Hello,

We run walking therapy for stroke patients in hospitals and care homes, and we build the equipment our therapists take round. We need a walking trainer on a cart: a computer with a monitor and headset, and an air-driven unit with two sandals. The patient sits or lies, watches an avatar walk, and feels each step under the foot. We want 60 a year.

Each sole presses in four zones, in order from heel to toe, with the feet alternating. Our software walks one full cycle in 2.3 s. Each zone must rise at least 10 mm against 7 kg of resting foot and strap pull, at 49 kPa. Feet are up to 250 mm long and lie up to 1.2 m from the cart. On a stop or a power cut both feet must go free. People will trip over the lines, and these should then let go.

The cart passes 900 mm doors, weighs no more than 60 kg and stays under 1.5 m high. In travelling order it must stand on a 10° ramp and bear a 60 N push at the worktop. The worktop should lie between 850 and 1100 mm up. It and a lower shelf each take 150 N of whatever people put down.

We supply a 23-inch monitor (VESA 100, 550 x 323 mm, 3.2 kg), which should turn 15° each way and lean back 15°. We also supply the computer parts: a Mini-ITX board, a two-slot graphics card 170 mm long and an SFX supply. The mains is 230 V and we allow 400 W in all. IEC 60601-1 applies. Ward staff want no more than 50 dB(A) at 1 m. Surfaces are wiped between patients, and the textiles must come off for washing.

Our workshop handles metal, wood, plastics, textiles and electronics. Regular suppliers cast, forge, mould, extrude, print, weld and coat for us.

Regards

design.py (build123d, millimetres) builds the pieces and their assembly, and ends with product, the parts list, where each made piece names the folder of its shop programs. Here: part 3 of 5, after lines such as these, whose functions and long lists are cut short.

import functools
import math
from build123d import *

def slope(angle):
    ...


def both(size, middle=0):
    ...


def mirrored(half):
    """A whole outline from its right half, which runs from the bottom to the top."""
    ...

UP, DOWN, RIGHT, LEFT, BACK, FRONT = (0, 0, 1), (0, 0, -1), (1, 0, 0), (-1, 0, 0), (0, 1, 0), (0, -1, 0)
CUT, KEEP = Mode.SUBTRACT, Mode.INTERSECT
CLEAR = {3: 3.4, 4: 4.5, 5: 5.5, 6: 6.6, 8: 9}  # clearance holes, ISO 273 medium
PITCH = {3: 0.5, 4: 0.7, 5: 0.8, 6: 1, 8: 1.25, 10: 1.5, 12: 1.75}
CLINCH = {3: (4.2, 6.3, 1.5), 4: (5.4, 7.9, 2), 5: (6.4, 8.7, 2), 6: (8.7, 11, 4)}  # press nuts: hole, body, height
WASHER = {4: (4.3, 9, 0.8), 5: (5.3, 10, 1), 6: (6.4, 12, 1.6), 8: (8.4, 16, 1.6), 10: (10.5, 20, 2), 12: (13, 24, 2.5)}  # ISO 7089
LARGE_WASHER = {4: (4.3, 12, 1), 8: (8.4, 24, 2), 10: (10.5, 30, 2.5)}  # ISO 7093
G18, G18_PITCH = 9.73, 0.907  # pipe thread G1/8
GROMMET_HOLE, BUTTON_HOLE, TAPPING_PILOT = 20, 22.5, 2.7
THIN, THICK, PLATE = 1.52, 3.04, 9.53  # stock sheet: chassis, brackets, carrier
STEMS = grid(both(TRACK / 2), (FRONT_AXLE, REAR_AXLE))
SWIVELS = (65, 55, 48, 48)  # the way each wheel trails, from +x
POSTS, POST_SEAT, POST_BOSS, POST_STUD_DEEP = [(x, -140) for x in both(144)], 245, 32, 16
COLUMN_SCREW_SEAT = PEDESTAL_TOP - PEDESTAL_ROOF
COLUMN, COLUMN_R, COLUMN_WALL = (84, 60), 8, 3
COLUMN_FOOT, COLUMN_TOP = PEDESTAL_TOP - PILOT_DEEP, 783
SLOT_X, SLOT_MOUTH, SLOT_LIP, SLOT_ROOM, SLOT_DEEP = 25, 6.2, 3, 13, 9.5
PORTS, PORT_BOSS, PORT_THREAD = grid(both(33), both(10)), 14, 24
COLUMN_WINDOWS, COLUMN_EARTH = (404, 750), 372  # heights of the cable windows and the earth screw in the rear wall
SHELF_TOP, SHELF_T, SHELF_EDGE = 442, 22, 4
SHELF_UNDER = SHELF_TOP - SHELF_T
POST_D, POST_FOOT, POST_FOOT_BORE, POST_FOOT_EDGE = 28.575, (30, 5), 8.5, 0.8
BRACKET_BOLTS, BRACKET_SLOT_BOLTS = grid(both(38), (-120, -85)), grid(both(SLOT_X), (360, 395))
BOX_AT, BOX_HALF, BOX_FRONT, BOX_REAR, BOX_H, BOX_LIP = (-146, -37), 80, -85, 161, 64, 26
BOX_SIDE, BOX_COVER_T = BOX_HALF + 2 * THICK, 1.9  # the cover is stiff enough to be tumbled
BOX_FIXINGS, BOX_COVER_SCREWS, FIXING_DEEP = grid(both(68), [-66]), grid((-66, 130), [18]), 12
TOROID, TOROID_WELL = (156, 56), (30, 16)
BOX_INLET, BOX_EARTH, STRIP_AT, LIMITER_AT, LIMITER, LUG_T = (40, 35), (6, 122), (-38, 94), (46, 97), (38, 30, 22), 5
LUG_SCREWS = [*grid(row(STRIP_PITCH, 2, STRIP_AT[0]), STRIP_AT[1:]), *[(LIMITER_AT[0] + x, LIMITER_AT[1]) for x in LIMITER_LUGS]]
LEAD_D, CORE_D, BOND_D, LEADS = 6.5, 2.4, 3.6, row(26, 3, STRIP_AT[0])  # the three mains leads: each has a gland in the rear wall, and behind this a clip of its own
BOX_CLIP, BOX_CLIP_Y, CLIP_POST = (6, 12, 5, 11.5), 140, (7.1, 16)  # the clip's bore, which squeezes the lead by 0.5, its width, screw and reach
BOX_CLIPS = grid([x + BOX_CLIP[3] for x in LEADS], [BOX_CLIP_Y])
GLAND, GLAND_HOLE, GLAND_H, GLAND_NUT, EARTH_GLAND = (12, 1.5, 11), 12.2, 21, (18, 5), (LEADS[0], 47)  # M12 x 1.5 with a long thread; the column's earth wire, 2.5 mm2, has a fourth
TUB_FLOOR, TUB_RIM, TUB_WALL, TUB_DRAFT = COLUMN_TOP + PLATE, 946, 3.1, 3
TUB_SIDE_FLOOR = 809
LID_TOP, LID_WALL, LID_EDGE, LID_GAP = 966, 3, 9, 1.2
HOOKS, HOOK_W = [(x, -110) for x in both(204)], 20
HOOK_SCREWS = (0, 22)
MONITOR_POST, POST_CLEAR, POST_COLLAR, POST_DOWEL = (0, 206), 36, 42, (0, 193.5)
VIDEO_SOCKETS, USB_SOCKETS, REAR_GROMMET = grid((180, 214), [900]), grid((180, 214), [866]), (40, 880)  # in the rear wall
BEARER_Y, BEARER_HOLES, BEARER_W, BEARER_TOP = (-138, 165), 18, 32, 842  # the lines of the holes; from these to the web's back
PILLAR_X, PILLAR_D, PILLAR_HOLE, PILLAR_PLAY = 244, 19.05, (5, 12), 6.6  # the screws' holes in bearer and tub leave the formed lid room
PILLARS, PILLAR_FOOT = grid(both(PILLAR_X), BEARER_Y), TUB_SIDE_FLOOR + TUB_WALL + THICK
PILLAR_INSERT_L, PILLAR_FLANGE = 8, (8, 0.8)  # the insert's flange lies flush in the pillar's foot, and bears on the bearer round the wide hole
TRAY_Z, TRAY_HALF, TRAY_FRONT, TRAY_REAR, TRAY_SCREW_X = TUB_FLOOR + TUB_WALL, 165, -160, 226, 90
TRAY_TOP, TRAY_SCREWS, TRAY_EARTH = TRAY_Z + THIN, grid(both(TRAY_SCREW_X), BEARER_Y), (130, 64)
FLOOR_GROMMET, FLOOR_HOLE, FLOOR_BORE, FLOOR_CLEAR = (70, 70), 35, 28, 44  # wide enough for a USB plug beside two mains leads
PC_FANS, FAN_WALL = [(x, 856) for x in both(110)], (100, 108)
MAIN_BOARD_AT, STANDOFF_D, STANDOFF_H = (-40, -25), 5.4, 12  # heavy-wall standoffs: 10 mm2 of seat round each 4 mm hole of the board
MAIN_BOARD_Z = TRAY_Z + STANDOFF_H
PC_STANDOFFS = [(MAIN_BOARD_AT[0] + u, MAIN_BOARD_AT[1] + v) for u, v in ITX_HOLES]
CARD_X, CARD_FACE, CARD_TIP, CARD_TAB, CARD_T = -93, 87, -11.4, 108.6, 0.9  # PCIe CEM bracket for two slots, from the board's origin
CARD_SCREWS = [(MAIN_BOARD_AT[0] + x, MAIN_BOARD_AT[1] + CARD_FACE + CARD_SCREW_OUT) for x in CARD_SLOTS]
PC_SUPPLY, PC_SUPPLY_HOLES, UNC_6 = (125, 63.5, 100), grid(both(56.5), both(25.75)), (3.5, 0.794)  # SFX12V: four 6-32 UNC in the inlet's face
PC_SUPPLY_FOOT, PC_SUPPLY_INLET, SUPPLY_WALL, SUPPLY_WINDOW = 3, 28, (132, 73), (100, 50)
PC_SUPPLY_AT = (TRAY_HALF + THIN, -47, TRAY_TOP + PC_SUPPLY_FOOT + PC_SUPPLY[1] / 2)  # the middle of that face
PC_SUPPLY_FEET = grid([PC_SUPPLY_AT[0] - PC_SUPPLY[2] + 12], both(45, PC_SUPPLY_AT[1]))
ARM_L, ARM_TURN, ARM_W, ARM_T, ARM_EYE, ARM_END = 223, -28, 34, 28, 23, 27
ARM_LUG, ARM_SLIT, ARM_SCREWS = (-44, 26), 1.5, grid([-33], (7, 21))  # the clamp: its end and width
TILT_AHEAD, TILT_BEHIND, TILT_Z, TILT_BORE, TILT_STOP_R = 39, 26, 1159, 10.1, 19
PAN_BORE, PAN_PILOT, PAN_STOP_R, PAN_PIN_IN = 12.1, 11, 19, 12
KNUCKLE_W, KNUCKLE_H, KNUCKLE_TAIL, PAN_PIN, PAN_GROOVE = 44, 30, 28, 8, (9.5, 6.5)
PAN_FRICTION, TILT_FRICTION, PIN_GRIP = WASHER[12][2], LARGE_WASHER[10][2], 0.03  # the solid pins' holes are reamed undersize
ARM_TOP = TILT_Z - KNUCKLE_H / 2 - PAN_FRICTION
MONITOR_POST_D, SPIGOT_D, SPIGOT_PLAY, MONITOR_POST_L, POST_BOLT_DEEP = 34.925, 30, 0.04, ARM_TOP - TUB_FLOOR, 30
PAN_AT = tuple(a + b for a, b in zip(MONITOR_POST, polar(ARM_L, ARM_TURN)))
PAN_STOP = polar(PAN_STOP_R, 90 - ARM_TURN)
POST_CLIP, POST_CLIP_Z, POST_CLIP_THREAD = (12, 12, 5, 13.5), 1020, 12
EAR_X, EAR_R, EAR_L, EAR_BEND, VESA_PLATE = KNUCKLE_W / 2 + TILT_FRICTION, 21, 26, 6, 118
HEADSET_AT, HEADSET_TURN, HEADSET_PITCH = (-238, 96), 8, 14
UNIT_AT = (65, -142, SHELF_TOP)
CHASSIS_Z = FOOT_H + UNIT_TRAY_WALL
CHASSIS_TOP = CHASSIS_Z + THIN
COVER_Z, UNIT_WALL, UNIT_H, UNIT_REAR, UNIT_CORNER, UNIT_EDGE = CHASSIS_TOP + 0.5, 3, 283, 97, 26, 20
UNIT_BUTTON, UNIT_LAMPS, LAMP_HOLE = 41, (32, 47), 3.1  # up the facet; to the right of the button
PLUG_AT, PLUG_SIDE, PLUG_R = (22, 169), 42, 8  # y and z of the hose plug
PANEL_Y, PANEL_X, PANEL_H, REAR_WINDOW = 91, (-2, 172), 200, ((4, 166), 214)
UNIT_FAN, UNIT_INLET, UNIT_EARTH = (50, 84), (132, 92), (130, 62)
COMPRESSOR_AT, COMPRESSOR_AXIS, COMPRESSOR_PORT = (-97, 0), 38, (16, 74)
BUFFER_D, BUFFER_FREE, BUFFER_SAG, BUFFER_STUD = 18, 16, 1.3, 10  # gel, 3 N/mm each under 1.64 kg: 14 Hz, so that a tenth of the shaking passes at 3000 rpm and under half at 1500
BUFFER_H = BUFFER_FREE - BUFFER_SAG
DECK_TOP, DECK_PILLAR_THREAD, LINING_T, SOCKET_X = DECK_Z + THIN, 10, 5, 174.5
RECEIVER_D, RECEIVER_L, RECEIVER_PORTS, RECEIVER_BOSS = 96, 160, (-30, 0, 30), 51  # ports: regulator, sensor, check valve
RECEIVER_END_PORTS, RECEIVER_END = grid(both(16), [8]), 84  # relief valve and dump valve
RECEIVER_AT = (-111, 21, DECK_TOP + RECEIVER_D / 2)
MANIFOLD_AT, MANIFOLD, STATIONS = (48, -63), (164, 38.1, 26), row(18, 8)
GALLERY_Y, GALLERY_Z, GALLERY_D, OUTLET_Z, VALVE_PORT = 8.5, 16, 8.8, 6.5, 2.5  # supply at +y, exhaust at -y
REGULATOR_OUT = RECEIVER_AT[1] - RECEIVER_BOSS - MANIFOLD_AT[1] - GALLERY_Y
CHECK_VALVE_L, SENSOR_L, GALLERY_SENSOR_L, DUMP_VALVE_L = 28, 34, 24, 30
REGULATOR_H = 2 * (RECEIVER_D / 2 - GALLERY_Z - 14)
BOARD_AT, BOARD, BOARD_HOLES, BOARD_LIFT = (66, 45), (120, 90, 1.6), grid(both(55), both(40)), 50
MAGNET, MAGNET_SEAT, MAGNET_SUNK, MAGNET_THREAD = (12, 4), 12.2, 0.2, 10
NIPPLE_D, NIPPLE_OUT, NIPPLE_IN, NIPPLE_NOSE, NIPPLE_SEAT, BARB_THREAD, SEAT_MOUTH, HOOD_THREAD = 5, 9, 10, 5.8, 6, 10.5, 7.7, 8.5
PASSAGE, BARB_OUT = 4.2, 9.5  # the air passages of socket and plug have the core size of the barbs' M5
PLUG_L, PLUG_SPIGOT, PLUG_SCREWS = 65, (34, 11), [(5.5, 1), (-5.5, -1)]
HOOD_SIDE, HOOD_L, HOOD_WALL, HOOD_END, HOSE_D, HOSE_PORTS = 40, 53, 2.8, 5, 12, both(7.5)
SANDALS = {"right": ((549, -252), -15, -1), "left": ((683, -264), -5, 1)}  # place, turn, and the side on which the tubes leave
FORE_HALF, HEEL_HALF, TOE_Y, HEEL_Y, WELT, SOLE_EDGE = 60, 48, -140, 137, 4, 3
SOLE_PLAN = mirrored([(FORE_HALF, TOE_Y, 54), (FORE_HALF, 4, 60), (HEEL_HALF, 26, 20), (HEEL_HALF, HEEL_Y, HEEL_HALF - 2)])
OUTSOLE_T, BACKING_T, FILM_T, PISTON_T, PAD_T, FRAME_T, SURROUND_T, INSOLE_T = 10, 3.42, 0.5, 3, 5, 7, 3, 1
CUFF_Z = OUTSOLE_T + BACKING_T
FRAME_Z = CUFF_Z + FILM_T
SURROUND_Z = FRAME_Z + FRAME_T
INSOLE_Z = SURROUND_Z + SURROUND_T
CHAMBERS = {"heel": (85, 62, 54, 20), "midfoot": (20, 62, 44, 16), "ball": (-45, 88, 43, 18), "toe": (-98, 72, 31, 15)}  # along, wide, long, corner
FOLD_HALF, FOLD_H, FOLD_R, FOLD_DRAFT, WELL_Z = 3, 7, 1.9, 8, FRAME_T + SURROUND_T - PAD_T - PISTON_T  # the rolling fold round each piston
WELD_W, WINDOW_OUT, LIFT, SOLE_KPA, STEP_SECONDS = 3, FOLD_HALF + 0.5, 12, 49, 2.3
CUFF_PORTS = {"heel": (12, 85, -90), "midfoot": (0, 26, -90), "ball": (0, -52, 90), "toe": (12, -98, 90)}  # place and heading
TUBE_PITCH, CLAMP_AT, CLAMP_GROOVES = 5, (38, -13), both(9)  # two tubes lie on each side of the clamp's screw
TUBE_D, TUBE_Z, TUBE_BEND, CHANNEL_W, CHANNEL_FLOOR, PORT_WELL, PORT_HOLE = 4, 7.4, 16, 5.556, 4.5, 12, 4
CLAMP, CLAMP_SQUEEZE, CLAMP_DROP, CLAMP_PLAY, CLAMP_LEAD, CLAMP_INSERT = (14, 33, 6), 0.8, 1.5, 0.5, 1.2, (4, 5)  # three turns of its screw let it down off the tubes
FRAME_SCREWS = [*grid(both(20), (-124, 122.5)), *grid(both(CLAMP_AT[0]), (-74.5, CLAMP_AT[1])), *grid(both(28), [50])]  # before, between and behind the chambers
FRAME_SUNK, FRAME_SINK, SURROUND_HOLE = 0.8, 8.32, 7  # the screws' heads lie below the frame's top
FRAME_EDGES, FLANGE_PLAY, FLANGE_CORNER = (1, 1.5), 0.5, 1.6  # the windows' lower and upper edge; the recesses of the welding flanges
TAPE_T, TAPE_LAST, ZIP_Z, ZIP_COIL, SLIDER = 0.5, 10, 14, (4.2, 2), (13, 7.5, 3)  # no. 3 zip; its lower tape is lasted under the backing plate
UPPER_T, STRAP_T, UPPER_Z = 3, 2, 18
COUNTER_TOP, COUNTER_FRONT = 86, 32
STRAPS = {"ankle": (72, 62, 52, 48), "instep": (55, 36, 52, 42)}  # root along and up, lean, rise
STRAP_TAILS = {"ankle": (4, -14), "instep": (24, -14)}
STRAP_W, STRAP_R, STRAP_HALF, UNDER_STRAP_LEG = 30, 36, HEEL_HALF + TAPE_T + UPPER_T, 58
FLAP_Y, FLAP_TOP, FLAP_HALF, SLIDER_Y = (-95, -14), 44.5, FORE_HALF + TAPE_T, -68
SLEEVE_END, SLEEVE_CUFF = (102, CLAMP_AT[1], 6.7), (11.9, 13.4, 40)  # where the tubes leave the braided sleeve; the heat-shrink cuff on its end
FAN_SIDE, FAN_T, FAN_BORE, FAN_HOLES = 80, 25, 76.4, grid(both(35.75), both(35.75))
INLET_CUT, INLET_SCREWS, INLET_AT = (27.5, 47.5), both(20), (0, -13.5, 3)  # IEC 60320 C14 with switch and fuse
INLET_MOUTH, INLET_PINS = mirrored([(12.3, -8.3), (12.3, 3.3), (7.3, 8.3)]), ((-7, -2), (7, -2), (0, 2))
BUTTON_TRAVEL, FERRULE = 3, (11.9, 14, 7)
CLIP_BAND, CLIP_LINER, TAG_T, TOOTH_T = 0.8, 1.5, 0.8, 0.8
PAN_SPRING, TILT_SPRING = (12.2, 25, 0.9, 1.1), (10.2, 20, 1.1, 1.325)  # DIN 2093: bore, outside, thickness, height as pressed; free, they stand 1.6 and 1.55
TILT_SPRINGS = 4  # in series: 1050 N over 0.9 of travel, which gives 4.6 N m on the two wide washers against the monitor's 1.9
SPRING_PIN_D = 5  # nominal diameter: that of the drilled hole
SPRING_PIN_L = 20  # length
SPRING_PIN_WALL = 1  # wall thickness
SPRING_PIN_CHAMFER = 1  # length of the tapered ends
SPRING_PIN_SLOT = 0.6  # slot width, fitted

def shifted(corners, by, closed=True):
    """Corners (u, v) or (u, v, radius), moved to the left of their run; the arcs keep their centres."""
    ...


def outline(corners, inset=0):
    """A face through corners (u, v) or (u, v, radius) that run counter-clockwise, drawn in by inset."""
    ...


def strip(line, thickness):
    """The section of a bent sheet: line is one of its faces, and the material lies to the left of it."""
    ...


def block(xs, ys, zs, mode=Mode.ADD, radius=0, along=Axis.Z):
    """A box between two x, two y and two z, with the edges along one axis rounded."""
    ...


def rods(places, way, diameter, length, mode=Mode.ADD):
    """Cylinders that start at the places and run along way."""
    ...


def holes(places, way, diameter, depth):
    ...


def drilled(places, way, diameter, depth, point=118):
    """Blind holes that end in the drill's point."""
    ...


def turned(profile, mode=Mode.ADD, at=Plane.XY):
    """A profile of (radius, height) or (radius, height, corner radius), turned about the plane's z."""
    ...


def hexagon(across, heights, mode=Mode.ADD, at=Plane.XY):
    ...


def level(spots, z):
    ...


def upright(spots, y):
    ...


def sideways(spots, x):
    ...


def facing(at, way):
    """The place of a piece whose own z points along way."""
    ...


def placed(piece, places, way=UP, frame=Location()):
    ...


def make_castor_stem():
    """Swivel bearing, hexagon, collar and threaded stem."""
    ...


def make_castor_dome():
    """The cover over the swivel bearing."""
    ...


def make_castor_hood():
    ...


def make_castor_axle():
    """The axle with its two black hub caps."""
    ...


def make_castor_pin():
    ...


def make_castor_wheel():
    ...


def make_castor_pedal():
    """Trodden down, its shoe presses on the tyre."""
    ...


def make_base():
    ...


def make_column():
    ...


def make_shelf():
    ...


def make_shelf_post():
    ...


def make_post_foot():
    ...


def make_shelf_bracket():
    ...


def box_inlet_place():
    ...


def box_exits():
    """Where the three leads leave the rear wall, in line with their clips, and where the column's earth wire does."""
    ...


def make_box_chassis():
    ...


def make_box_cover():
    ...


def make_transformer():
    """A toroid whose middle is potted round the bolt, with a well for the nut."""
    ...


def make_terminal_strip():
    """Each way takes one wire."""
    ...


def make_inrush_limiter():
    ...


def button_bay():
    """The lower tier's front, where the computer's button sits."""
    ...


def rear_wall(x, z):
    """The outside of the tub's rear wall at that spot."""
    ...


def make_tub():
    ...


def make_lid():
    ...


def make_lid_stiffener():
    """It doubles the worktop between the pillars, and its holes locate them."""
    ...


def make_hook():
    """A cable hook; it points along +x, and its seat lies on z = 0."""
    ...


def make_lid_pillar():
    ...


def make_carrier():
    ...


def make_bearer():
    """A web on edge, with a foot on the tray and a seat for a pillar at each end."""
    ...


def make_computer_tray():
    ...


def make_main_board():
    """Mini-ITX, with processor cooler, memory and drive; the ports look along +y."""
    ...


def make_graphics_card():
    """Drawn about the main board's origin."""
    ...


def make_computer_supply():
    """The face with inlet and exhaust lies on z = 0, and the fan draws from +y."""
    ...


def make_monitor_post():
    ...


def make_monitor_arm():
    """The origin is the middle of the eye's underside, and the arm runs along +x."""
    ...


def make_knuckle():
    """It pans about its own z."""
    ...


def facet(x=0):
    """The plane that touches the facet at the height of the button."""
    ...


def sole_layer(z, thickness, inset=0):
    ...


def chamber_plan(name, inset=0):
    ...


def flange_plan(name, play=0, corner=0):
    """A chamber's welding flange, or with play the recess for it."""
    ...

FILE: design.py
def make_tube_clamp():
    """One screw from above draws it against the backing plate on z = 0, and it squeezes the four tubes, so that no pull on the hose reaches the cuff.
    Let down, it leaves them free to be drawn out of the sole, and new ones to be pushed in."""
    (long, wide, high), floor = CLAMP, CLAMP_SQUEEZE - TUBE_D
    with BuildPart() as clamp:
        block(both(long / 2), both(wide / 2), (-high, 0), radius=2.5)
        for y in CLAMP_GROOVES:
            block(both(long / 2), both(TUBE_PITCH, y), (floor, 0), CUT)
        chamfer(clamp.edges().filter_by(Axis.Y).filter_by_position(Axis.Z, floor - 0.1, floor + 0.1), CLAMP_LEAD)
        holes([(0, 0, 0)], DOWN, CLAMP_INSERT[0], high)
    return clamp.part


def make_lower_film():
    with BuildPart() as film:
        sole_layer(0, FILM_T)
        holes([(x, y, 0) for x, y, _ in CUFF_PORTS.values()], UP, PORT_HOLE, FILM_T)
        holes(level(FRAME_SCREWS, 0), UP, CLEAR[3], FILM_T)
    return film.part


def fold(name, inset=0):
    """A chamber as a solid, or with inset the room in it: a ridge round the well in which the piston lies."""
    floor = WELL_Z - inset
    with BuildPart() as ridge:
        extrude(chamber_plan(name, inset - FOLD_HALF), FOLD_H - inset, dir=UP, taper=FOLD_DRAFT)
        extrude(Pos(0, 0, floor) * chamber_plan(name, FOLD_HALF - inset - floor * slope(FOLD_DRAFT)), FOLD_H, dir=UP, taper=-FOLD_DRAFT, mode=CUT)
        fillet(ridge.faces().sort_by(Axis.Z)[-1].edges(), FOLD_R - inset)
    return ridge.part


def chamber(name):
    """The formed upper film, welded to the lower film all round. The piston keeps the well's floor flat, and air lifts it until the ridge has unrolled and is taut against the cuff frame:
    11 to 13 under a resting foot, and 14 without."""
    with BuildPart() as film:
        extrude(flange_plan(name), FILM_T, dir=UP)
        add(fold(name))
        add(fold(name, FILM_T), mode=CUT)
    return film.part


def make_heel_chamber():
    return chamber("heel")


def make_midfoot_chamber():
    return chamber("midfoot")


def make_ball_chamber():
    return chamber("ball")


def make_toe_chamber():
    return chamber("toe")


def filling(name, thickness):
    """What lies in a chamber's well: a stiff piston, and a foam pad on it."""
    with BuildPart() as layer:
        extrude(chamber_plan(name, FOLD_HALF), thickness, dir=UP)
    return layer.part


def make_heel_piston():
    return filling("heel", PISTON_T)


def make_midfoot_piston():
    return filling("midfoot", PISTON_T)


def make_ball_piston():
    return filling("ball", PISTON_T)


def make_toe_piston():
    return filling("toe", PISTON_T)


def make_heel_pad():
    return filling("heel", PAD_T)


def make_midfoot_pad():
    return filling("midfoot", PAD_T)


def make_ball_pad():
    return filling("ball", PAD_T)


def make_toe_pad():
    return filling("toe", PAD_T)


def windows(thickness):
    for name, (y, *_) in CHAMBERS.items():
        extrude(Pos(0, y) * chamber_plan(name, -WINDOW_OUT), thickness, dir=UP, mode=CUT)


def make_cuff_frame():
    """Screwed to the backing plate, it holds the rim of each chamber down all round: the taut fold pulls on the frame and not on the weld, and the window guides the fold."""
    with BuildPart() as frame:
        sole_layer(0, FRAME_T)
        for name, (y, *_) in CHAMBERS.items():
            extrude(Pos(0, y) * flange_plan(name, FLANGE_PLAY, FLANGE_CORNER), FILM_T, dir=UP, mode=CUT)
        windows(FRAME_T)
        for z, radius in zip((FILM_T, FRAME_T), FRAME_EDGES):
            fillet([edge for face in frame.faces().filter_by(Plane.XY).filter_by_position(Axis.Z, z - 0.1, z + 0.1) for window in face.inner_wires() for edge in window.edges()], radius)
        holes(level(FRAME_SCREWS, 0), UP, CLEAR[3], FRAME_T)
        drilled(level(FRAME_SCREWS, FRAME_T + 1), DOWN, FRAME_SINK, 1, point=90)
    return frame.part


def make_surround():
    """The frame's padding, with a hole over each screw."""
    with BuildPart() as surround:
        sole_layer(0, SURROUND_T)
        windows(SURROUND_T)
        holes(level(FRAME_SCREWS, 0), UP, SURROUND_HOLE, SURROUND_T)
    return surround.part


def make_insole_cover():
    """Sewn to the zip's upper tape at its rim only, so that it stretches over a lifted pad."""
    with BuildPart() as cover:
        sole_layer(0, INSOLE_T)
    return cover.part


def make_cuff_port():
    """A weldable elbow port for 4 x 2.5 tube: its flange lies under the film on z = 0, and its barb points along +x."""
    with BuildPart() as port:
        drop = TUBE_Z - CUFF_Z
        turned([(0, drop - 2.5), (3, drop - 2.5), (3, -1), (7.5, -1), (7.5, 0), (0, 0)])
        turned([(0, 0), (1.4, 0), (1.4, 7), (1.8, 7), (1.25, 11), (0, 11)], at=Plane((0, 0, drop), z_dir=RIGHT))
        holes([(0, 0, 0)], DOWN, 3, 1 - drop)
        holes([(0, 0, drop)], RIGHT, 2, 11)
    return port.part


def make_heel_counter():
    with BuildPart() as counter:
        line = [(-HEEL_HALF, COUNTER_FRONT), (-HEEL_HALF, HEEL_Y, HEEL_HALF - 2), (HEEL_HALF, HEEL_Y, HEEL_HALF - 2), (HEEL_HALF, COUNTER_FRONT)]
        extrude(Pos(0, 0, UPPER_Z) * strip(shifted(line, TAPE_T, closed=False), UPPER_T), COUNTER_TOP - UPPER_Z, dir=UP)
        with BuildSketch(Plane.YZ):  # the front edges sweep down
            add(outline([(COUNTER_FRONT, 50), (56, COUNTER_TOP, 20), (90, COUNTER_TOP), (90, 120), (0, 120), (0, 50)]))
        extrude(amount=FORE_HALF, both=True, mode=CUT)
    return counter.part


def make_under_strap():
    """Sewn to the counter at +x, it lies on the foot with its hook side up; its crown is on z = 0."""
    with BuildPart() as band:
        with BuildSketch(Plane.XZ):
            add(strip([(0, 0), (STRAP_HALF, 0, STRAP_R), (STRAP_HALF, -UNDER_STRAP_LEG)], STRAP_T))
        extrude(amount=STRAP_W / 2, both=True)
    return band.part


def strap(name):
    """Sewn to the counter at -x, it arches over the foot and closes on the under strap; its end stands off."""
    far, rise, radius = STRAP_HALF + STRAP_T, STRAPS[name][3] + STRAP_T, STRAP_R + STRAP_T
    out, down = STRAP_TAILS[name]
    with BuildPart() as band:
        with BuildSketch(Plane.XZ):
            add(strip([(-STRAP_HALF, -14), (-STRAP_HALF, rise, radius), (far, rise, radius), (far, 0, 6), (far + out, down)], STRAP_T))
        extrude(amount=STRAP_W / 2, both=True)
    return band.part


def make_ankle_strap():
    return strap("ankle")


def make_instep_strap():
    return strap("instep")


def make_under_flap():
    """Sewn to the zip's upper tape on the outer side, at +x."""
    with BuildPart() as flap:
        with BuildSketch(Plane.XZ):
            add(strip([(-25, FLAP_TOP - 2 * UPPER_T), (FLAP_HALF, FLAP_TOP - 2 * UPPER_T, 16), (FLAP_HALF, UPPER_Z)], UPPER_T))
        extrude(amount=(FLAP_Y[1] - FLAP_Y[0]) / 2, both=True)
    return flap.part


def make_top_flap():
    """Sewn to the zip's upper tape on the inner side, at -x; hook and loop holds it on the under flap."""
    with BuildPart() as flap:
        with BuildSketch(Plane.XZ):
            add(strip([(-FLAP_HALF, UPPER_Z), (-FLAP_HALF, FLAP_TOP - UPPER_T, 19), (FORE_HALF - 10, FLAP_TOP - UPPER_T)], UPPER_T))
        extrude(amount=(FLAP_Y[1] - FLAP_Y[0]) / 2, both=True)
        fillet(flap.edges().filter_by(Axis.Z).group_by(Axis.X)[-1], 26)
    return flap.part


def make_zip():
    """A zip round the sole. Its lower tape is lasted under the backing plate, and its upper tape carries the insole cover and the whole upper:
    opened, it frees these for washing and bares the screws of the cuff's frame. Both halves are drawn as one"""
    (coil, proud), foot = ZIP_COIL, OUTSOLE_T - TAPE_T
    with BuildPart() as tape:
        sole_layer(foot, INSOLE_Z + INSOLE_T - foot, -TAPE_T)
        for z in (ZIP_Z - coil / 2, ZIP_Z + 0.2):
            sole_layer(z, coil / 2 - 0.2, -proud)
        extrude(Pos(0, 0, OUTSOLE_T) * outline(SOLE_PLAN), INSOLE_Z, dir=UP, mode=CUT)
        extrude(Pos(0, 0, foot) * outline(SOLE_PLAN, TAPE_LAST), TAPE_T, dir=UP, mode=CUT)
    return tape.part


def make_zip_slider():
    """It sits on the coil at the origin, and its flared tab hangs out midway between +x and -y."""
    long, wide, thick = SLIDER
    with BuildPart() as slider:
        block((0, thick), both(long / 2), both(wide / 2), radius=2, along=Axis.X)
        with BuildSketch(Plane((2, 0, 0), x_dir=(1, -1, -0.4), z_dir=(0.4, 0, 1))):
            add(outline([(0, -1.5, 1), (9, -1.5), (28, -4.5, 3), (28, 4.5, 3), (9, 1.5), (0, 1.5, 1)]))
            with Locations((23, 0)):
                Circle(2, mode=CUT)
        extrude(amount=0.8, both=True)
    return slider.part


def shank(size, length):
    lead = 0.6 * PITCH[size]
    turned([(0, -length), (size / 2 - lead, -length), (size / 2, lead - length), (size / 2, 0), (0, 0)])


@functools.cache
def cap_screw(size, length):
    """ISO 4762"""
    head, key = {3: (5.5, 2.5), 4: (7, 3), 5: (8.5, 4), 8: (13, 6), 10: (16, 8), 12: (18, 10)}[size]
    with BuildPart() as screw:
        shank(size, length)
        turned([(0, 0), (head / 2, 0), (head / 2, 0.9 * size), (head / 2 - 0.1 * size, size), (0, size)])
        hexagon(key, (0.45 * size, size), CUT)
    return screw.part


@functools.cache
def button_screw(size, length):
    """ISO 7380"""
    head, key = {3: (5.7, 2), 4: (7.6, 2.5), 5: (9.5, 3), 6: (10.5, 4), 8: (14, 5)}[size]
    with BuildPart() as screw:
        shank(size, length)
        turned([(0, 0), (head / 2, 0), (head / 2, 0.1 * size), (0.38 * head, 0.42 * size, 0.4 * size), (0.62 * key, 0.55 * size), (0, 0.55 * size)])
        hexagon(key, (0.2 * size, size), CUT)
    return screw.part


@functools.cache
def sunk_screw(length):
    """ISO 10642, M3"""
    with BuildPart() as screw:
        shank(3, length)
        turned([(0, -1.86), (1.5, -1.86), (3.36, 0), (0, 0)])
        hexagon(2, (-1.3, 0), CUT)
    return screw.part


def case_screw():
    """6-32 UNC x 1/4"""
    with BuildPart() as screw:
        turned([(0, -6.35), (1.3, -6.35), (UNC_6[0] / 2, -5.9), (UNC_6[0] / 2, 0), (0, 0)])
        hexagon(6.35, (0, 2.5))
    return screw.part


def pan_screw(length):
    """ISO 7045, M4"""
    with BuildPart() as screw:
        shank(4, length)
        turned([(0, 0), (4, 0), (4, 3.1, 1.6), (0, 3.1)])
        for xs, ys in ((both(2.2), both(0.5)), (both(0.5), both(2.2))):
            block(xs, ys, (1.2, 3.1), CUT)
    return screw.part


def tapping_screw():
    with BuildPart() as screw:
        turned([(0, -13), (0.35, -13), (1.75, -10.2), (1.75, 0), (3.3, 0), (3.3, 2.9, 1.4), (0, 2.9)])
        for xs, ys in ((both(1.9), both(0.4)), (both(0.4), both(1.9))):
            block(xs, ys, (1.2, 2.9), CUT)
    return screw.part


@functools.cache
def ring(bore, outside, high, z=0):
    """Washers, spacers, inserts and standoffs; without a bore, studs."""
    with BuildPart() as sleeve:
        turned([(bore / 2, z), (outside / 2, z), (outside / 2, z + high), (bore / 2, z + high)])
    return sleeve.part


def flanged_insert(size, outside, length, flange):
    """A heat-set insert; the face of its flange lies on the origin."""
    with BuildPart() as insert:
        rods([(0, 0, 0)], DOWN, outside, length)
        rods([(0, 0, 0)], DOWN, *flange)
        holes([(0, 0, 0)], DOWN, size, length)
    return insert.part


def dowel(size, length):
    """ISO 2338"""
    with BuildPart() as pin:
        rods([(0, 0, 0)], UP, size, length)
        chamfer(pin.edges().filter_by(GeomType.CIRCLE), size / 10)
    return pin.part


def make_spring_pin_pin():
    with BuildPart() as pin:
        with Locations((0, 0, -SPRING_PIN_L / 2)):
            Cylinder(SPRING_PIN_D / 2, SPRING_PIN_L)
            chamfer(pin.edges().filter_by(GeomType.CIRCLE), SPRING_PIN_CHAMFER, 0.5 * SPRING_PIN_WALL)
            Cylinder(SPRING_PIN_D / 2 - SPRING_PIN_WALL, SPRING_PIN_L, mode=Mode.SUBTRACT)
        with Locations((0, -SPRING_PIN_D / 2, -SPRING_PIN_L / 2)):
            Box(SPRING_PIN_SLOT, SPRING_PIN_D, SPRING_PIN_L, mode=Mode.SUBTRACT)
    return pin.part


def tooth_washer():
    """DIN 6798 A, M4, as pressed."""
    with BuildPart() as washer:
        add(ring(4.3, 8, TOOTH_T))
        with PolarLocations(4, 11):
            Box(2, 0.5, 4 * TOOTH_T, mode=CUT)
    return washer.part


def rubber_foot():
    with BuildPart() as foot:
        turned([(0, -PC_SUPPLY_FOOT), (4.2, -PC_SUPPLY_FOOT), (5, 0), (0, 0)])
    return foot.part


@functools.cache
def press_nut(size):
    neck, body, high = CLINCH[size]
    with BuildPart() as nut:
        turned([(size / 2, -0.9), (neck / 2, -0.9), (neck / 2, 0), (body / 2, 0), (body / 2, high), (size / 2, high)])
    return nut.part


@functools.cache
def hex_nut(size, across, high, collar=0):
    with BuildPart() as nut:
        hexagon(across, (0, high))
        if collar:
            rods([(0, 0, high)], UP, across - 1, collar)  # nylon insert
        holes([(0, 0, 0)], UP, size, high + collar)
    return nut.part


def disc_spring(bore, outside, thickness, high):
    with BuildPart() as disc:
        turned([(bore / 2, high - thickness), (outside / 2, 0), (outside / 2, thickness), (bore / 2, high)])
    return disc.part


def clip_axis(bore, *_):
    return bore / 2 + CLIP_LINER + CLIP_BAND


def p_clip(bore, wide, screw, reach):
    """The screw stands on the origin, and the cables run along y at -x. Band and rubber lining are drawn as one"""
    axis = clip_axis(bore)
    with BuildPart() as clip:
        block((-reach, wide / 2), both(wide / 2), (0, 2 * CLIP_BAND))
        rods([(-reach, -wide / 2, axis)], BACK, 2 * axis, wide)
        holes([(-reach, -wide / 2, axis)], BACK, bore, wide)
        holes([(0, 0, 0)], UP, WASHER[screw][0], 2 * CLIP_BAND)
    return clip.part


def sunk_magnet():
    """Its face lies on z = 0, countersunk for M3."""
    across, high = MAGNET
    with BuildPart() as magnet:
        turned([(1.7, -high), (across / 2, -high), (across / 2, 0), (3.36, 0), (3.36, -MAGNET_SUNK), (1.7, -1.66 - MAGNET_SUNK)])
    return magnet.part


def slot_nut():
    """Its shoulders bear on z = 0, and the slot runs along y."""
    with BuildPart() as nut:
        with BuildSketch(Plane.XZ.offset(6)):
            add(outline(mirrored([(3.5, -5), (5.3, -3.2), (5.3, 0), (2.95, 0), (2.95, 0.9)])))
        extrude(amount=-17)
        with Locations((0, 8.9, -4.7)):
            Sphere(1.5)
        holes([(0, 0, -5)], UP, 6, 6)
    return nut.part


def rivet_nut():
    with BuildPart() as nut:
        turned([(2, -10), (2.95, -10), (2.95, 0), (4.5, 0), (4.5, 0.5), (2.35, 0.5), (2.35, -5.5), (2, -5.5)])
    return nut.part


def board_post():
    with BuildPart() as post:
        hexagon(5.5, (0, BOARD_LIFT))
        holes([(0, 0, 0), (0, 0, BOARD_LIFT - 8)], UP, 3, 8)
    return post.part


def gel_buffer():
    """As loaded. The gel and the two end plates with their studs are drawn as one"""
    with BuildPart() as buffer:
        rods([(0, 0, 0)], UP, BUFFER_D, BUFFER_H)
        rods([(0, 0, -BUFFER_STUD), (0, 0, BUFFER_H)], UP, 4, BUFFER_STUD)
    return buffer.part


@functools.cache
def grommet(panel, hole=GROMMET_HOLE, bore=15):
    """The panel lies between z = -panel and 0."""
    with BuildPart() as rubber:
        neck, inside = hole / 2, bore / 2
        turned([(inside, -panel - 2), (neck, -panel - 2), (neck + 1.5, -panel), (neck, -panel), (neck, 0), (neck + 2, 0), (neck + 2, 2, 1), (inside, 2)])
    return rubber.part


@functools.cache
def cable_gland(cable):
    """It stands on the wall at z = 0, and its dome nut has closed the seal on the cable. Body, seal and dome nut are drawn as one"""
    size, _, long = GLAND
    with BuildPart() as gland:
        port_thread(size, long)
        turned([(0, 0), (7.4, 0), (7.4, GLAND_H, 3.5), (0, GLAND_H)])
        for heights in ((1, 5), (8, 15)):
            hexagon(15, heights)
        holes([(0, 0, -long)], UP, 8, long + GLAND_H - 8)
        holes([(0, 0, 0)], UP, cable, GLAND_H)
    return gland.part


def ring_terminal(size):
    bore, outside, _ = WASHER[size]
    with BuildPart() as terminal:
        rods([(0, 0, 0)], UP, outside - 1, TAG_T)
        block((0, 8), both(2), (0, TAG_T))
        rods([(7, 0, 2.2)], RIGHT, 4.4, 10)
        holes([(0, 0, 0)], UP, bore, TAG_T)
    return terminal.part


def o_ring(bore, cord):
    with BuildPart() as seal:
        Torus((bore + cord) / 2, cord / 2)
    return seal.part


def port_thread(size=G18, length=6):
    turned([(0, -length), (size / 2 - 0.5, -length), (size / 2, 0.5 - length), (size / 2, 0), (0, 0)])


@functools.cache
def push_in_fitting(tube):
    """M5 for 4 mm tube, G1/8 for 6 mm."""
    thread, long, across, body, high, collar, bore = {4: (5, 4, 10, 9.8, 14.5, 2.2, 2.5), 6: (G18, 6, 13, 11.8, 16.5, 2.5, 4.5)}[tube]
    with BuildPart() as fitting:
        port_thread(thread, long)
        hexagon(across, (0, long / 2 + 2))
        rods([(0, 0, 0)], UP, body, high)
        rods([(0, 0, high)], UP, tube + 4, collar)
        holes([(0, 0, -long)], UP, bore, 30)
        holes([(0, 0, 2)], UP, tube + 0.2, 30)
    return fitting.part


def push_in_elbow():
    """G1/8; the 6 mm tube goes in from +x."""
    with BuildPart() as elbow:
        port_thread()
        hexagon(13, (0, 5))
        rods([(0, 0, 5)], UP, 11, 9)
        turned([(0, -6.4), (6.4, -6.4, 5), (6.4, 18.5), (5, 18.5), (5, 21), (0, 21)], at=Plane((0, 0, 14), z_dir=RIGHT))
        holes([(0, 0, -6)], UP, 4.2, 22)
        holes([(-2, 0, 14)], RIGHT, 4.2, 23)
        holes([(4, 0, 14)], RIGHT, 6.2, 17)
    return elbow.part


def hose_barb():
    """M5, for 4 x 2.5 tube."""
    with BuildPart() as barb:
        port_thread(5, BARB_THREAD)
        hexagon(7, (0, 3))
        turned([(0, 3), (1.3, 3), (1.3, 6), (1.7, 6), (1.2, BARB_OUT), (0, BARB_OUT)])
        holes([(0, 0, -BARB_THREAD)], UP, 2, BARB_THREAD + 10)
    return barb.part


def port_device(across, diameter, length, port=0, stud=(G18, 6)):
    """Filter, silencer, sensor or valve: a stud, a hexagon and a round body, which may end in a port."""
    with BuildPart() as device:
        port_thread(*stud)
        hexagon(across, (0, 5))
        turned([(0, 5), (diameter / 2, 5), (diameter / 2, length, 1), (0, length)])
        if port:
            holes([(0, 0, length)], DOWN, G18, port)
    return device.part


def screw_plug():
    """DIN 908, G1/8"""
    with BuildPart() as plug:
        port_thread(length=8)
        rods([(0, 0, 0)], UP, 14, 3)
        hexagon(5, (-2, 3), CUT)
    return plug.part

def fan_frame():
    """The outlet face lies on z = 0."""
    with BuildPart() as frame:
        block(both(FAN_SIDE / 2), both(FAN_SIDE / 2), (0, FAN_T), radius=4)
        holes([(0, 0, 0)], UP, FAN_BORE, FAN_T)
        for xs, ys in ((both(39), both(2)), (both(2), both(39))):
            block(xs, ys, (0, 3))
        rods([(0, 0, 0)], UP, 35, 3)
        rods([(0, 0, 3)], UP, 8, 16)
        holes(level(FAN_HOLES, 0), UP, 4.3, FAN_T)
    return frame.part


def fan_rotor():
    with BuildPart() as rotor:
        turned([(4.03, 3.2), (17.5, 3.2), (17.5, FAN_T - 0.5, 1.5), (0, FAN_T - 0.5), (0, 19.2), (4.03, 19.2)])
        with PolarLocations(26, 7):
            with Locations(Location((0, 0, 14), (48, 0, 0))):
                Box(20, 22, 1.2)
    return rotor.part


def inlet_cut_out(at, screw, panel):
    add(at * Solid.extrude(outline(mirrored([(INLET_CUT[0] / 2, v, 2) for v in both(INLET_CUT[1] / 2)])), (0, 0, -panel)), mode=CUT)
    for x in INLET_SCREWS:
        add(at * Solid.make_cylinder(screw / 2, panel, Plane((x, 0, -panel))), mode=CUT)


def inlet_mouth(x, y, z):
    """IEC 60320 C14: the recess and its pins, from the middle of its face."""
    extrude(Pos(x, y, z) * outline(INLET_MOUTH), 16.5, dir=DOWN, mode=CUT)
    for u, v in INLET_PINS:
        block(both(1, x + u), both(2, y + v), (z - 17, z - 1.5))


def mains_inlet():
    with BuildPart() as inlet:
        extrude(outline(mirrored([(15.5, -25.75, 2), (25.6, 0, 5), (15.5, 25.75, 2)])), 3, dir=UP)
        block(both(INLET_CUT[0] / 2 - 0.2), both(INLET_CUT[1] / 2 - 0.2), (-24, 0), radius=2.3)
        inlet_mouth(*INLET_AT)
        for x, y in INLET_PINS:
            block(both(0.4, x), both(2.4, INLET_AT[1] + y), (-32, -24))  # tabs
        block(both(11.5), (-3.2, 3.8), (3, 3.6))  # fuse drawer
        block(both(9), (7.7, 20.3), (3, 5.5), radius=1)  # rocker
        for x in INLET_SCREWS:
            turned([(0, 0), (1.7, 0), (1.7, 1.34), (3.36, 3), (0, 3)], CUT, Plane((x, 0, 0)))
    return inlet.part


def mains_plug():
    """IEC 60320 C13, drawn about the middle of the inlet's mouth."""
    with BuildPart() as plug:
        extrude(outline(INLET_MOUTH), 16.5, dir=DOWN)
        block(both(13.5), both(9), (0, 29), radius=4)
        rods([(0, 0, 29)], UP, 10, 14)
        for x, y in INLET_PINS:
            block(both(0.98, x), both(2, y), (-17, -1), CUT)  # the contacts grip the pins
    return plug.part


def panel_socket(wide, high):
    """A feed-through for a 22 mm hole, with its flange on z = 0 and a mouth of that size at each end."""
    with BuildPart() as socket:
        turned([(0, -30), (10, -30), (10, -16), (11, -16), (11, 0), (13, 0), (13, 2, 1), (0, 2)])
        for zs in ((-30, -22), (-6, 2)):
            block(both(wide / 2), both(high / 2), zs, CUT)
    return socket.part


def button_body():
    """22 mm, with its head on z = 0."""
    with BuildPart() as body:
        turned([(0, -30), (10, -30), (10, -16), (11, -16), (11, 0), (12.5, 0), (12.5, 1.4), (11.7, 2.2), (10.2, 2.2), (10.2, 0), (7.1, 0), (7.1, -3.5), (0, -3.5)])
        for x, y in ((-5.5, 0), (0, 0), (5.5, 0), (0, -5.5), (0, 5.5)):
            block(both(0.25, x), both(1.4, y), (-37, -30))  # tabs
    return body.part


def lamp():
    """A 3 mm LED with its flange on z = 0."""
    with BuildPart() as led:
        turned([(0, 0), (1.9, 0), (1.9, 1), (1.5, 1), (1.5, 5.2, 1.45), (0, 5.2)])
        for x in both(1.25):
            block(both(0.25, x), both(0.25), (-4, 0))
    return led.part


def button_cap():
    with BuildPart() as cap:
        turned([(0, -0.5), (7, -0.5), (7, 2.5, 0.5), (0, 2.5)])
    return cap.part


def spot(frame, at):
    return [round(c, 2) for c in (frame * Pos(*at)).position]


def heading(frame, way):
    return [round(c, 5) for c in (frame * Pos(*way)).position - frame.position]


def made(count, material, finish, **more):
    return count, {"material": material, "finish": finish, **more}


def bought(count, name, finish=None, material=None, grams=None, *threads, **more):
    given = {"finish": finish, "material": material, "grams": grams, "threads": [t for group in threads for t in group]}
    return count, {"bought": name, **{word: value for word, value in given.items() if value}, **more}


def thread(male, size, places, way, length, pitch=None):
    return [{"male": male, "d": size, "pitch": pitch or PITCH.get(size, G18_PITCH), "from": list(at), "to": list(Vector(at) + Vector(way) * length)} for at in places]


def cable(d, finish, *points, frame=Location(), starts_on=(), ends_on="frame"):
    """The first and the last point are (place, direction); those between may be plain places. starts_on: the bodies of the first points."""
    stops = [p if len(p) == 2 else (p,) for p in points]
    on = [*starts_on, *["frame"] * (len(points) - len(starts_on) - 1), ends_on]
    return {"d": d, "finish": finish, "through": [[body, spot(frame, p[0]), *[heading(frame, way) for way in p[1:]]] for body, p in zip(on, stops)]}


if __name__ == "__main__":
    castors = [Pos(x, y) * Rot(0, 0, turn) for (x, y), turn in zip(STEMS, SWIVELS)]
    box = Pos(*BOX_AT, SHELF_UNDER) * Rot(0, 180, 0)
    box_inlet, toroid_well = box * box_inlet_place(), box * Pos(0, 0, THICK + TOROID[1] - TOROID_WELL[1])
    box_clips, glands = [box * Pos(*at, CLIP_POST[1]) for at in BOX_CLIPS], [box * facing(at, BACK) for at in box_exits()]
    box_earth, cover_earth = box * Pos(*BOX_EARTH) * Rot(0, 0, -90), box * Pos(*BOX_EARTH, BOX_H + BOX_COVER_T) * Rot(0, 180, 0)
    column_earth = facing((0, COLUMN[1] / 2, COLUMN_EARTH), BACK) * Rot(0, 0, 180)

    hooks = [Pos(x, y, TUB_SIDE_FLOOR) * Rot(0, 0, 180 * (x < 0)) for x, y in HOOKS]
    computer_button, main_board, tray_earth = button_bay().location, Pos(*MAIN_BOARD_AT, MAIN_BOARD_Z), Pos(*TRAY_EARTH, TRAY_Z) * Rot(0, 0, -90)
    computer_supply = facing(PC_SUPPLY_AT, RIGHT)
    video_sockets, usb_sockets = [[rear_wall(*at) for at in spots] for spots in (VIDEO_SOCKETS, USB_SOCKETS)]

    arm = Pos(*MONITOR_POST, ARM_TOP - ARM_T) * Rot(0, 0, ARM_TURN)
    post_clip = facing((MONITOR_POST[0] + MONITOR_POST_D / 2, MONITOR_POST[1], POST_CLIP_Z), RIGHT)
    knuckle = Pos(*PAN_AT, TILT_Z)
    pan_spring = knuckle * Pos(0, 0, KNUCKLE_H / 2 + 2 * PAN_FRICTION)
    tilt_axis = knuckle * Pos(0, -TILT_AHEAD, 0)
    tilt_cheeks = [tilt_axis * facing((way[0] * (EAR_X + THICK), 0, 0), way) for way in (LEFT, RIGHT)]
    tilt_stack = tilt_cheeks[0] * Pos(0, 0, WASHER[10][2])
    tilt_stack_end = tilt_stack * Pos(0, 0, TILT_SPRINGS * TILT_SPRING[3])
    vesa_face = tilt_axis * Pos(0, -TILT_BEHIND, 0)
    headset = Pos(*HEADSET_AT, LID_TOP) * Rot(0, 0, HEADSET_TURN)

    unit = Pos(*UNIT_AT)
    unit_earth, unit_button = unit * Pos(*UNIT_EARTH, CHASSIS_Z) * Rot(0, 0, -90), unit * facet().location
    unit_inlet = unit * facing((UNIT_INLET[0], PANEL_Y + THIN, UNIT_INLET[1]), BACK)
    fans = [*[facing((x, TRAY_REAR, z), FRONT) for x, z in PC_FANS], unit * facing((UNIT_FAN[0], PANEL_Y, UNIT_FAN[1]), FRONT)]
    lamps = [unit * facet(x).offset(-UNIT_WALL - 1).location for x in UNIT_LAMPS]
    compressor = unit * Pos(*COMPRESSOR_AT, CHASSIS_TOP + BUFFER_H)
    intake, delivery = [compressor * facing((COMPRESSOR_PORT[0], 32 * way[1], COMPRESSOR_PORT[1]), way) for way in (BACK, FRONT)]
    receiver = unit * Pos(*RECEIVER_AT)
    regulator, sensor, check_valve = [receiver * facing((x, -RECEIVER_BOSS, 0), FRONT) for x in RECEIVER_PORTS]
    receiver_relief, dump_valve = [receiver * facing(at, RIGHT) for at in sideways(RECEIVER_END_PORTS, RECEIVER_END)]
    elbows = [check_valve * Pos(0, 0, CHECK_VALVE_L) * Rot(0, 0, -90), regulator * facing((0, -REGULATOR_H / 2, REGULATOR_OUT), FRONT)]
    manifold = unit * Pos(*MANIFOLD_AT, DECK_TOP)
    (exhaust_plug, feed), (silencer, relief) = [[manifold * facing((way[0] * MANIFOLD[0] / 2, y, GALLERY_Z), way) for y in both(GALLERY_Y)] for way in (LEFT, RIGHT)]
    valves = [manifold * Pos(x, 0, MANIFOLD[2]) for x in STATIONS]
    outlets = [manifold * facing((x, MANIFOLD[1] / 2, OUTLET_Z), BACK) for x in STATIONS]
    gallery_sensor = manifold * facing((0, MANIFOLD[1] / 2, GALLERY_Z), BACK)
    controller = unit * Pos(*BOARD_AT, DECK_TOP + BOARD_LIFT)
    coupling = unit * facing((SOCKET_X, *PLUG_AT), RIGHT)
    coupling_faces, plug_rear, hose_start = [coupling, coupling * Rot(180, 0, 0)], PLUG_L + PLUG_SPIGOT[1], PLUG_L + HOOD_L - HOOD_END - FERRULE[2]

    feet = [Pos(*at) * Rot(0, 0, turn) for at, turn, _ in SANDALS.values()]
    sides = [side for *_, side in SANDALS.values()]
    outward = [Rot(0, 0, 90 - 90 * side) for side in sides]
    turned_over = lambda z, thickness: [at * Pos(0, 0, z + thickness * (side < 0)) * Rot(0, 90 - 90 * side, 0) for at, side in zip(feet, sides)]
    plates, screw_heads = turned_over(OUTSOLE_T, BACKING_T), Pos(0, 0, SURROUND_Z - FRAME_SUNK)
    cuff_ports = [at * Pos(side * x, y, CUFF_Z) * Rot(0, 0, 90 + side * (turn - 90)) for at, side in zip(feet, sides) for x, y, turn in CUFF_PORTS.values()]
    clamps = [at * Pos(side * CLAMP_AT[0], CLAMP_AT[1], OUTSOLE_T) for at, side in zip(feet, sides)]
    pockets = {name: [at * Pos(0, y, FRAME_Z) for at in feet] for name, (y, *_) in CHAMBERS.items()}
    straps = {name: [at * Pos(0, y, z) * Rot(lean, 0, 0) * out for at, out in zip(feet, outward)] for name, (y, z, lean, _) in STRAPS.items()}
    flaps = [at * Pos(0, sum(FLAP_Y) / 2) * out for at, out in zip(feet, outward)]
    sleeve_ends = [at * facing((side * SLEEVE_END[0], *SLEEVE_END[1:]), (side, 0, 0)) for at, side in zip(feet, sides)]

    at_each = lambda frames, piece: [frame * piece for frame in frames]
    on_each = lambda frames, piece, places, way=UP: [copy for frame in frames for copy in placed(piece, places, way, frame)]
    washer = lambda size: ring(*WASHER[size])
    earths, buttons = [box_earth, cover_earth, tray_earth, unit_earth], [computer_button, unit_button]
    earth_faces = [*[at * Pos(0, 0, t) for at, t in zip(earths, (THICK, BOX_COVER_T, THIN, THIN))], column_earth]
    earth_tags = [at * Pos(0, 0, TOOTH_T) for at in earth_faces]
    mains_plugs = [unit_inlet * Pos(*INLET_AT), computer_supply * Pos(PC_SUPPLY_INLET, 0)]
    fan_spots = lambda z: level(FAN_HOLES, z)

    assembly = Compound(children=[
        make_base(),  # Base-1
        *at_each(castors, make_castor_stem()),  # Castor stem
        *at_each(castors, make_castor_dome()),  # Castor dome
        *at_each(castors, make_castor_hood()),  # Castor hood
        *at_each(castors, make_castor_axle()),  # Castor axle
        *at_each(castors, make_castor_pin()),  # Castor pin
        *at_each(castors, make_castor_wheel()),  # Castor wheel
        *at_each(castors, make_castor_pedal()),  # Castor pedal
        make_column(),  # Column-1
        *placed(cap_screw(8, 35), level(PORTS, COLUMN_SCREW_SEAT), DOWN),  # Column screw
        *placed(slot_nut(), upright(BRACKET_SLOT_BOLTS, SLOT_LIP - COLUMN[1] / 2), FRONT),  # Slot nut
        *placed(button_screw(6, 12), upright(BRACKET_SLOT_BOLTS, -COLUMN[1] / 2 - THICK), FRONT),  # Slot screw
        earth_tags[-1] * Pos(0, 0, TAG_T) * button_screw(4, 8),  # Column earth screw-1
        *placed(grommet(COLUMN_WALL), [(0, COLUMN[1] / 2, z) for z in COLUMN_WINDOWS], BACK),  # Column grommet
        make_shelf_bracket(),  # Shelf bracket-1
        *placed(press_nut(6), level(BRACKET_BOLTS, SHELF_UNDER - THICK), DOWN),  # Bracket nut
        *placed(ring(0, 8, 35, -35), level(POSTS, POST_SEAT + 22)),  # Post stud
        *placed(make_post_foot(), level(POSTS, POST_SEAT)),  # Post foot
        *placed(make_shelf_post(), level(POSTS, POST_SEAT + POST_FOOT[1])),  # Shelf post
        make_shelf(),  # Shelf-1
        *placed(washer(8), level(POSTS, SHELF_TOP)),  # Post washer
        *placed(button_screw(8, 40), level(POSTS, SHELF_TOP + WASHER[8][2])),  # Post screw
        *placed(washer(6), level(BRACKET_BOLTS, SHELF_TOP)),  # Shelf washer
        *placed(button_screw(6, 35), level(BRACKET_BOLTS, SHELF_TOP + WASHER[6][2])),  # Shelf screw

        box * make_box_chassis(),  # Box chassis-1
        *placed(tapping_screw(), level(BOX_FIXINGS, THICK), UP, box),  # Box fixing screw
        *at_each(glands[:-1], cable_gland(LEAD_D)),  # Box gland
        glands[-1] * cable_gland(BOND_D),  # Earth gland-1
        *on_each(glands, hex_nut(GLAND[0], *GLAND_NUT), [(0, 0, -THICK)], DOWN),  # Gland nut
        box * Pos(0, 0, THICK) * make_transformer(),  # Transformer-1
        Pos(*BOX_AT, SHELF_TOP) * ring(*LARGE_WASHER[8]),  # Box washer-1
        Pos(*BOX_AT, SHELF_TOP + LARGE_WASHER[8][2]) * cap_screw(8, 80),  # Transformer bolt-1
        toroid_well * washer(8),  # Transformer washer-1
        toroid_well * Pos(0, 0, WASHER[8][2]) * hex_nut(8, 13, 6.8, 2.4),  # Transformer nut-1
        *placed(ring(BOX_CLIP[2], *CLIP_POST), level(BOX_CLIPS, 0), UP, box),  # Box clip post
        *at_each(box_clips, p_clip(*BOX_CLIP)),  # Box clip
        *on_each(box_clips, button_screw(5, 12), [(0, 0, 2 * CLIP_BAND)]),  # Box clip screw
        box * Pos(*STRIP_AT, THICK) * make_terminal_strip(),  # Mains terminals-1
        box * Pos(*LIMITER_AT, THICK) * make_inrush_limiter(),  # Inrush limiter-1
        *placed(cap_screw(3, 8), level(LUG_SCREWS, THICK + LUG_T), UP, box),  # Terminal screw
        *at_each([box_inlet, unit_inlet], mains_inlet()),  # Mains inlet
        *on_each([box_inlet, unit_inlet], sunk_screw(8), [(x, 0, 3) for x in INLET_SCREWS]),  # Inlet screw
        *at_each(earths, ring(0, 4, 12)),  # Earth stud
        *at_each(earth_faces, tooth_washer()),  # Earth washer
        *at_each(earth_tags, ring_terminal(4)),  # Earth tag
        *on_each(earth_tags[:-1], hex_nut(4, 7, 3.2, 1.8), [(0, 0, TAG_T)]),  # Earth nut
        box * make_box_cover(),  # Box cover-1
        *[screw for way in (LEFT, RIGHT) for screw in placed(button_screw(4, 8), sideways(BOX_COVER_SCREWS, way[0] * (BOX_SIDE + BOX_COVER_T)), way, box)],  # Box screw

        make_carrier(),  # Carrier-1
        *placed(button_screw(8, 30), level(PORTS, TUB_FLOOR)),  # Carrier screw
        make_tub(),  # Tub-1
        *at_each(hooks, make_hook()),  # Hook
        *on_each(hooks, tapping_screw(), [(x, 0, TUB_WALL) for x in HOOK_SCREWS]),  # Hook screw
        computer_button * button_body(),  # Computer button-1
        computer_button * ring(14.2, 20.4, 2.2),  # Computer button light-1
        computer_button * button_cap(),  # Computer button cap-1
        *[at * Pos(0, 0, -wall - 3) * hex_nut(22, 25, 3) for at, wall in zip(buttons, (TUB_WALL, UNIT_WALL))],  # Button nut
        *at_each(video_sockets, panel_socket(15, 5.5)),  # Video socket
        *at_each(usb_sockets, panel_socket(13, 5.7)),  # USB socket
        *on_each(video_sockets + usb_sockets, hex_nut(22, 25, 3), [(0, 0, -TUB_WALL - 3)]),  # Socket nut
        rear_wall(*REAR_GROMMET) * grommet(TUB_WALL),  # Rear grommet-1
        make_computer_tray(),  # Computer tray-1
        *[Pos(0, y) * Rot(0, 0, 180 * (y > 0)) * bearer for bearer in [make_bearer()] for y in BEARER_Y],  # Bearer
        *placed(button_screw(5, 16), level(TRAY_SCREWS, TRAY_TOP + THICK)),  # Tray screw
        Pos(*FLOOR_GROMMET, TRAY_TOP) * grommet(THIN, FLOOR_HOLE, FLOOR_BORE),  # Floor grommet-1
        *placed(ring(3, STANDOFF_D, STANDOFF_H), level(PC_STANDOFFS, TRAY_Z)),  # Standoff
        *at_each(fans[:2], fan_frame()),  # Computer fan
        *at_each(fans[:2], fan_rotor()),  # Computer fan rotor
        *on_each(fans, press_nut(4), fan_spots(-THIN), DOWN),  # Fan nut
        *on_each(fans, cap_screw(4, 30), fan_spots(FAN_T)),  # Fan screw
        main_board * make_main_board(),  # Main board-1
        main_board * make_graphics_card(),  # Graphics card-1
        *placed(button_screw(3, 6), level(CARD_SCREWS, MAIN_BOARD_Z + CARD_TAB + CARD_T)),  # Card screw
        *placed(button_screw(3, 8), level(PC_STANDOFFS, MAIN_BOARD_Z + 1.6)),  # Computer screw
        computer_supply * make_computer_supply(),  # Computer supply-1
        *placed(rubber_foot(), level(PC_SUPPLY_FEET, TRAY_TOP), DOWN),  # Computer supply foot
        *placed(case_screw(), level(PC_SUPPLY_HOLES, THIN), UP, computer_supply),  # Computer supply screw
        make_lid(),  # Lid-1
        make_lid_stiffener(),  # Lid stiffener-1
        Pos(*MONITOR_POST, LID_TOP) * grommet(LID_WALL, POST_COLLAR, MONITOR_POST_D),  # Lid grommet-1
        *placed(make_lid_pillar(), level(PILLARS, PILLAR_FOOT)),  # Lid pillar
        *placed(flanged_insert(4, PILLAR_HOLE[0], PILLAR_INSERT_L, PILLAR_FLANGE), level(PILLARS, PILLAR_FOOT), DOWN),  # Pillar insert
        *placed(ring(*LARGE_WASHER[4]), level(PILLARS, TUB_SIDE_FLOOR), DOWN),  # Lid washer
        *placed(pan_screw(16), level(PILLARS, TUB_SIDE_FLOOR - LARGE_WASHER[4][2]), DOWN),  # Lid screw

        Pos(*MONITOR_POST, TUB_FLOOR) * make_monitor_post(),  # Monitor post-1
        Pos(*POST_DOWEL, TUB_FLOOR - 4) * dowel(4, 12),  # Post dowel-1
        post_clip * p_clip(*POST_CLIP),  # Post clip-1
        post_clip * Pos(0, 0, 2 * CLIP_BAND) * button_screw(5, 12),  # Post clip screw-1
        facing((*MONITOR_POST, COLUMN_TOP), DOWN) * cap_screw(12, 35),  # Post bolt-1
        arm * make_monitor_arm(),  # Monitor arm-1
        *placed(cap_screw(5, 25), upright(ARM_SCREWS, -ARM_LUG[1] / 2), FRONT, arm),  # Clamp screw
        arm * Pos(ARM_L + PAN_STOP[0], PAN_STOP[1], ARM_T - PAN_PIN_IN) * dowel(PAN_PIN, 20),  # Pan pin-1
        knuckle * make_knuckle(),  # Knuckle-1
        *placed(washer(12), [(0, 0, z) for z in (-KNUCKLE_H / 2 - PAN_FRICTION, KNUCKLE_H / 2)], UP, knuckle),  # Pan washer
        pan_spring * Pos(0, 0, -PAN_FRICTION) * washer(12),  # Pan spring seat-1
        pan_spring * disc_spring(*PAN_SPRING),  # Pan spring-1
        pan_spring * Pos(0, 0, PAN_SPRING[3]) * cap_screw(12, 80),  # Pan bolt-1
        arm * facing((ARM_L, 0, 0), DOWN) * hex_nut(12, 18, 10.8),  # Pan nut-1
        *[tilt_axis * facing((way[0] * KNUCKLE_W / 2, 0, 0), way) * ring(*LARGE_WASHER[10]) for way in (LEFT, RIGHT)],  # Tilt washer
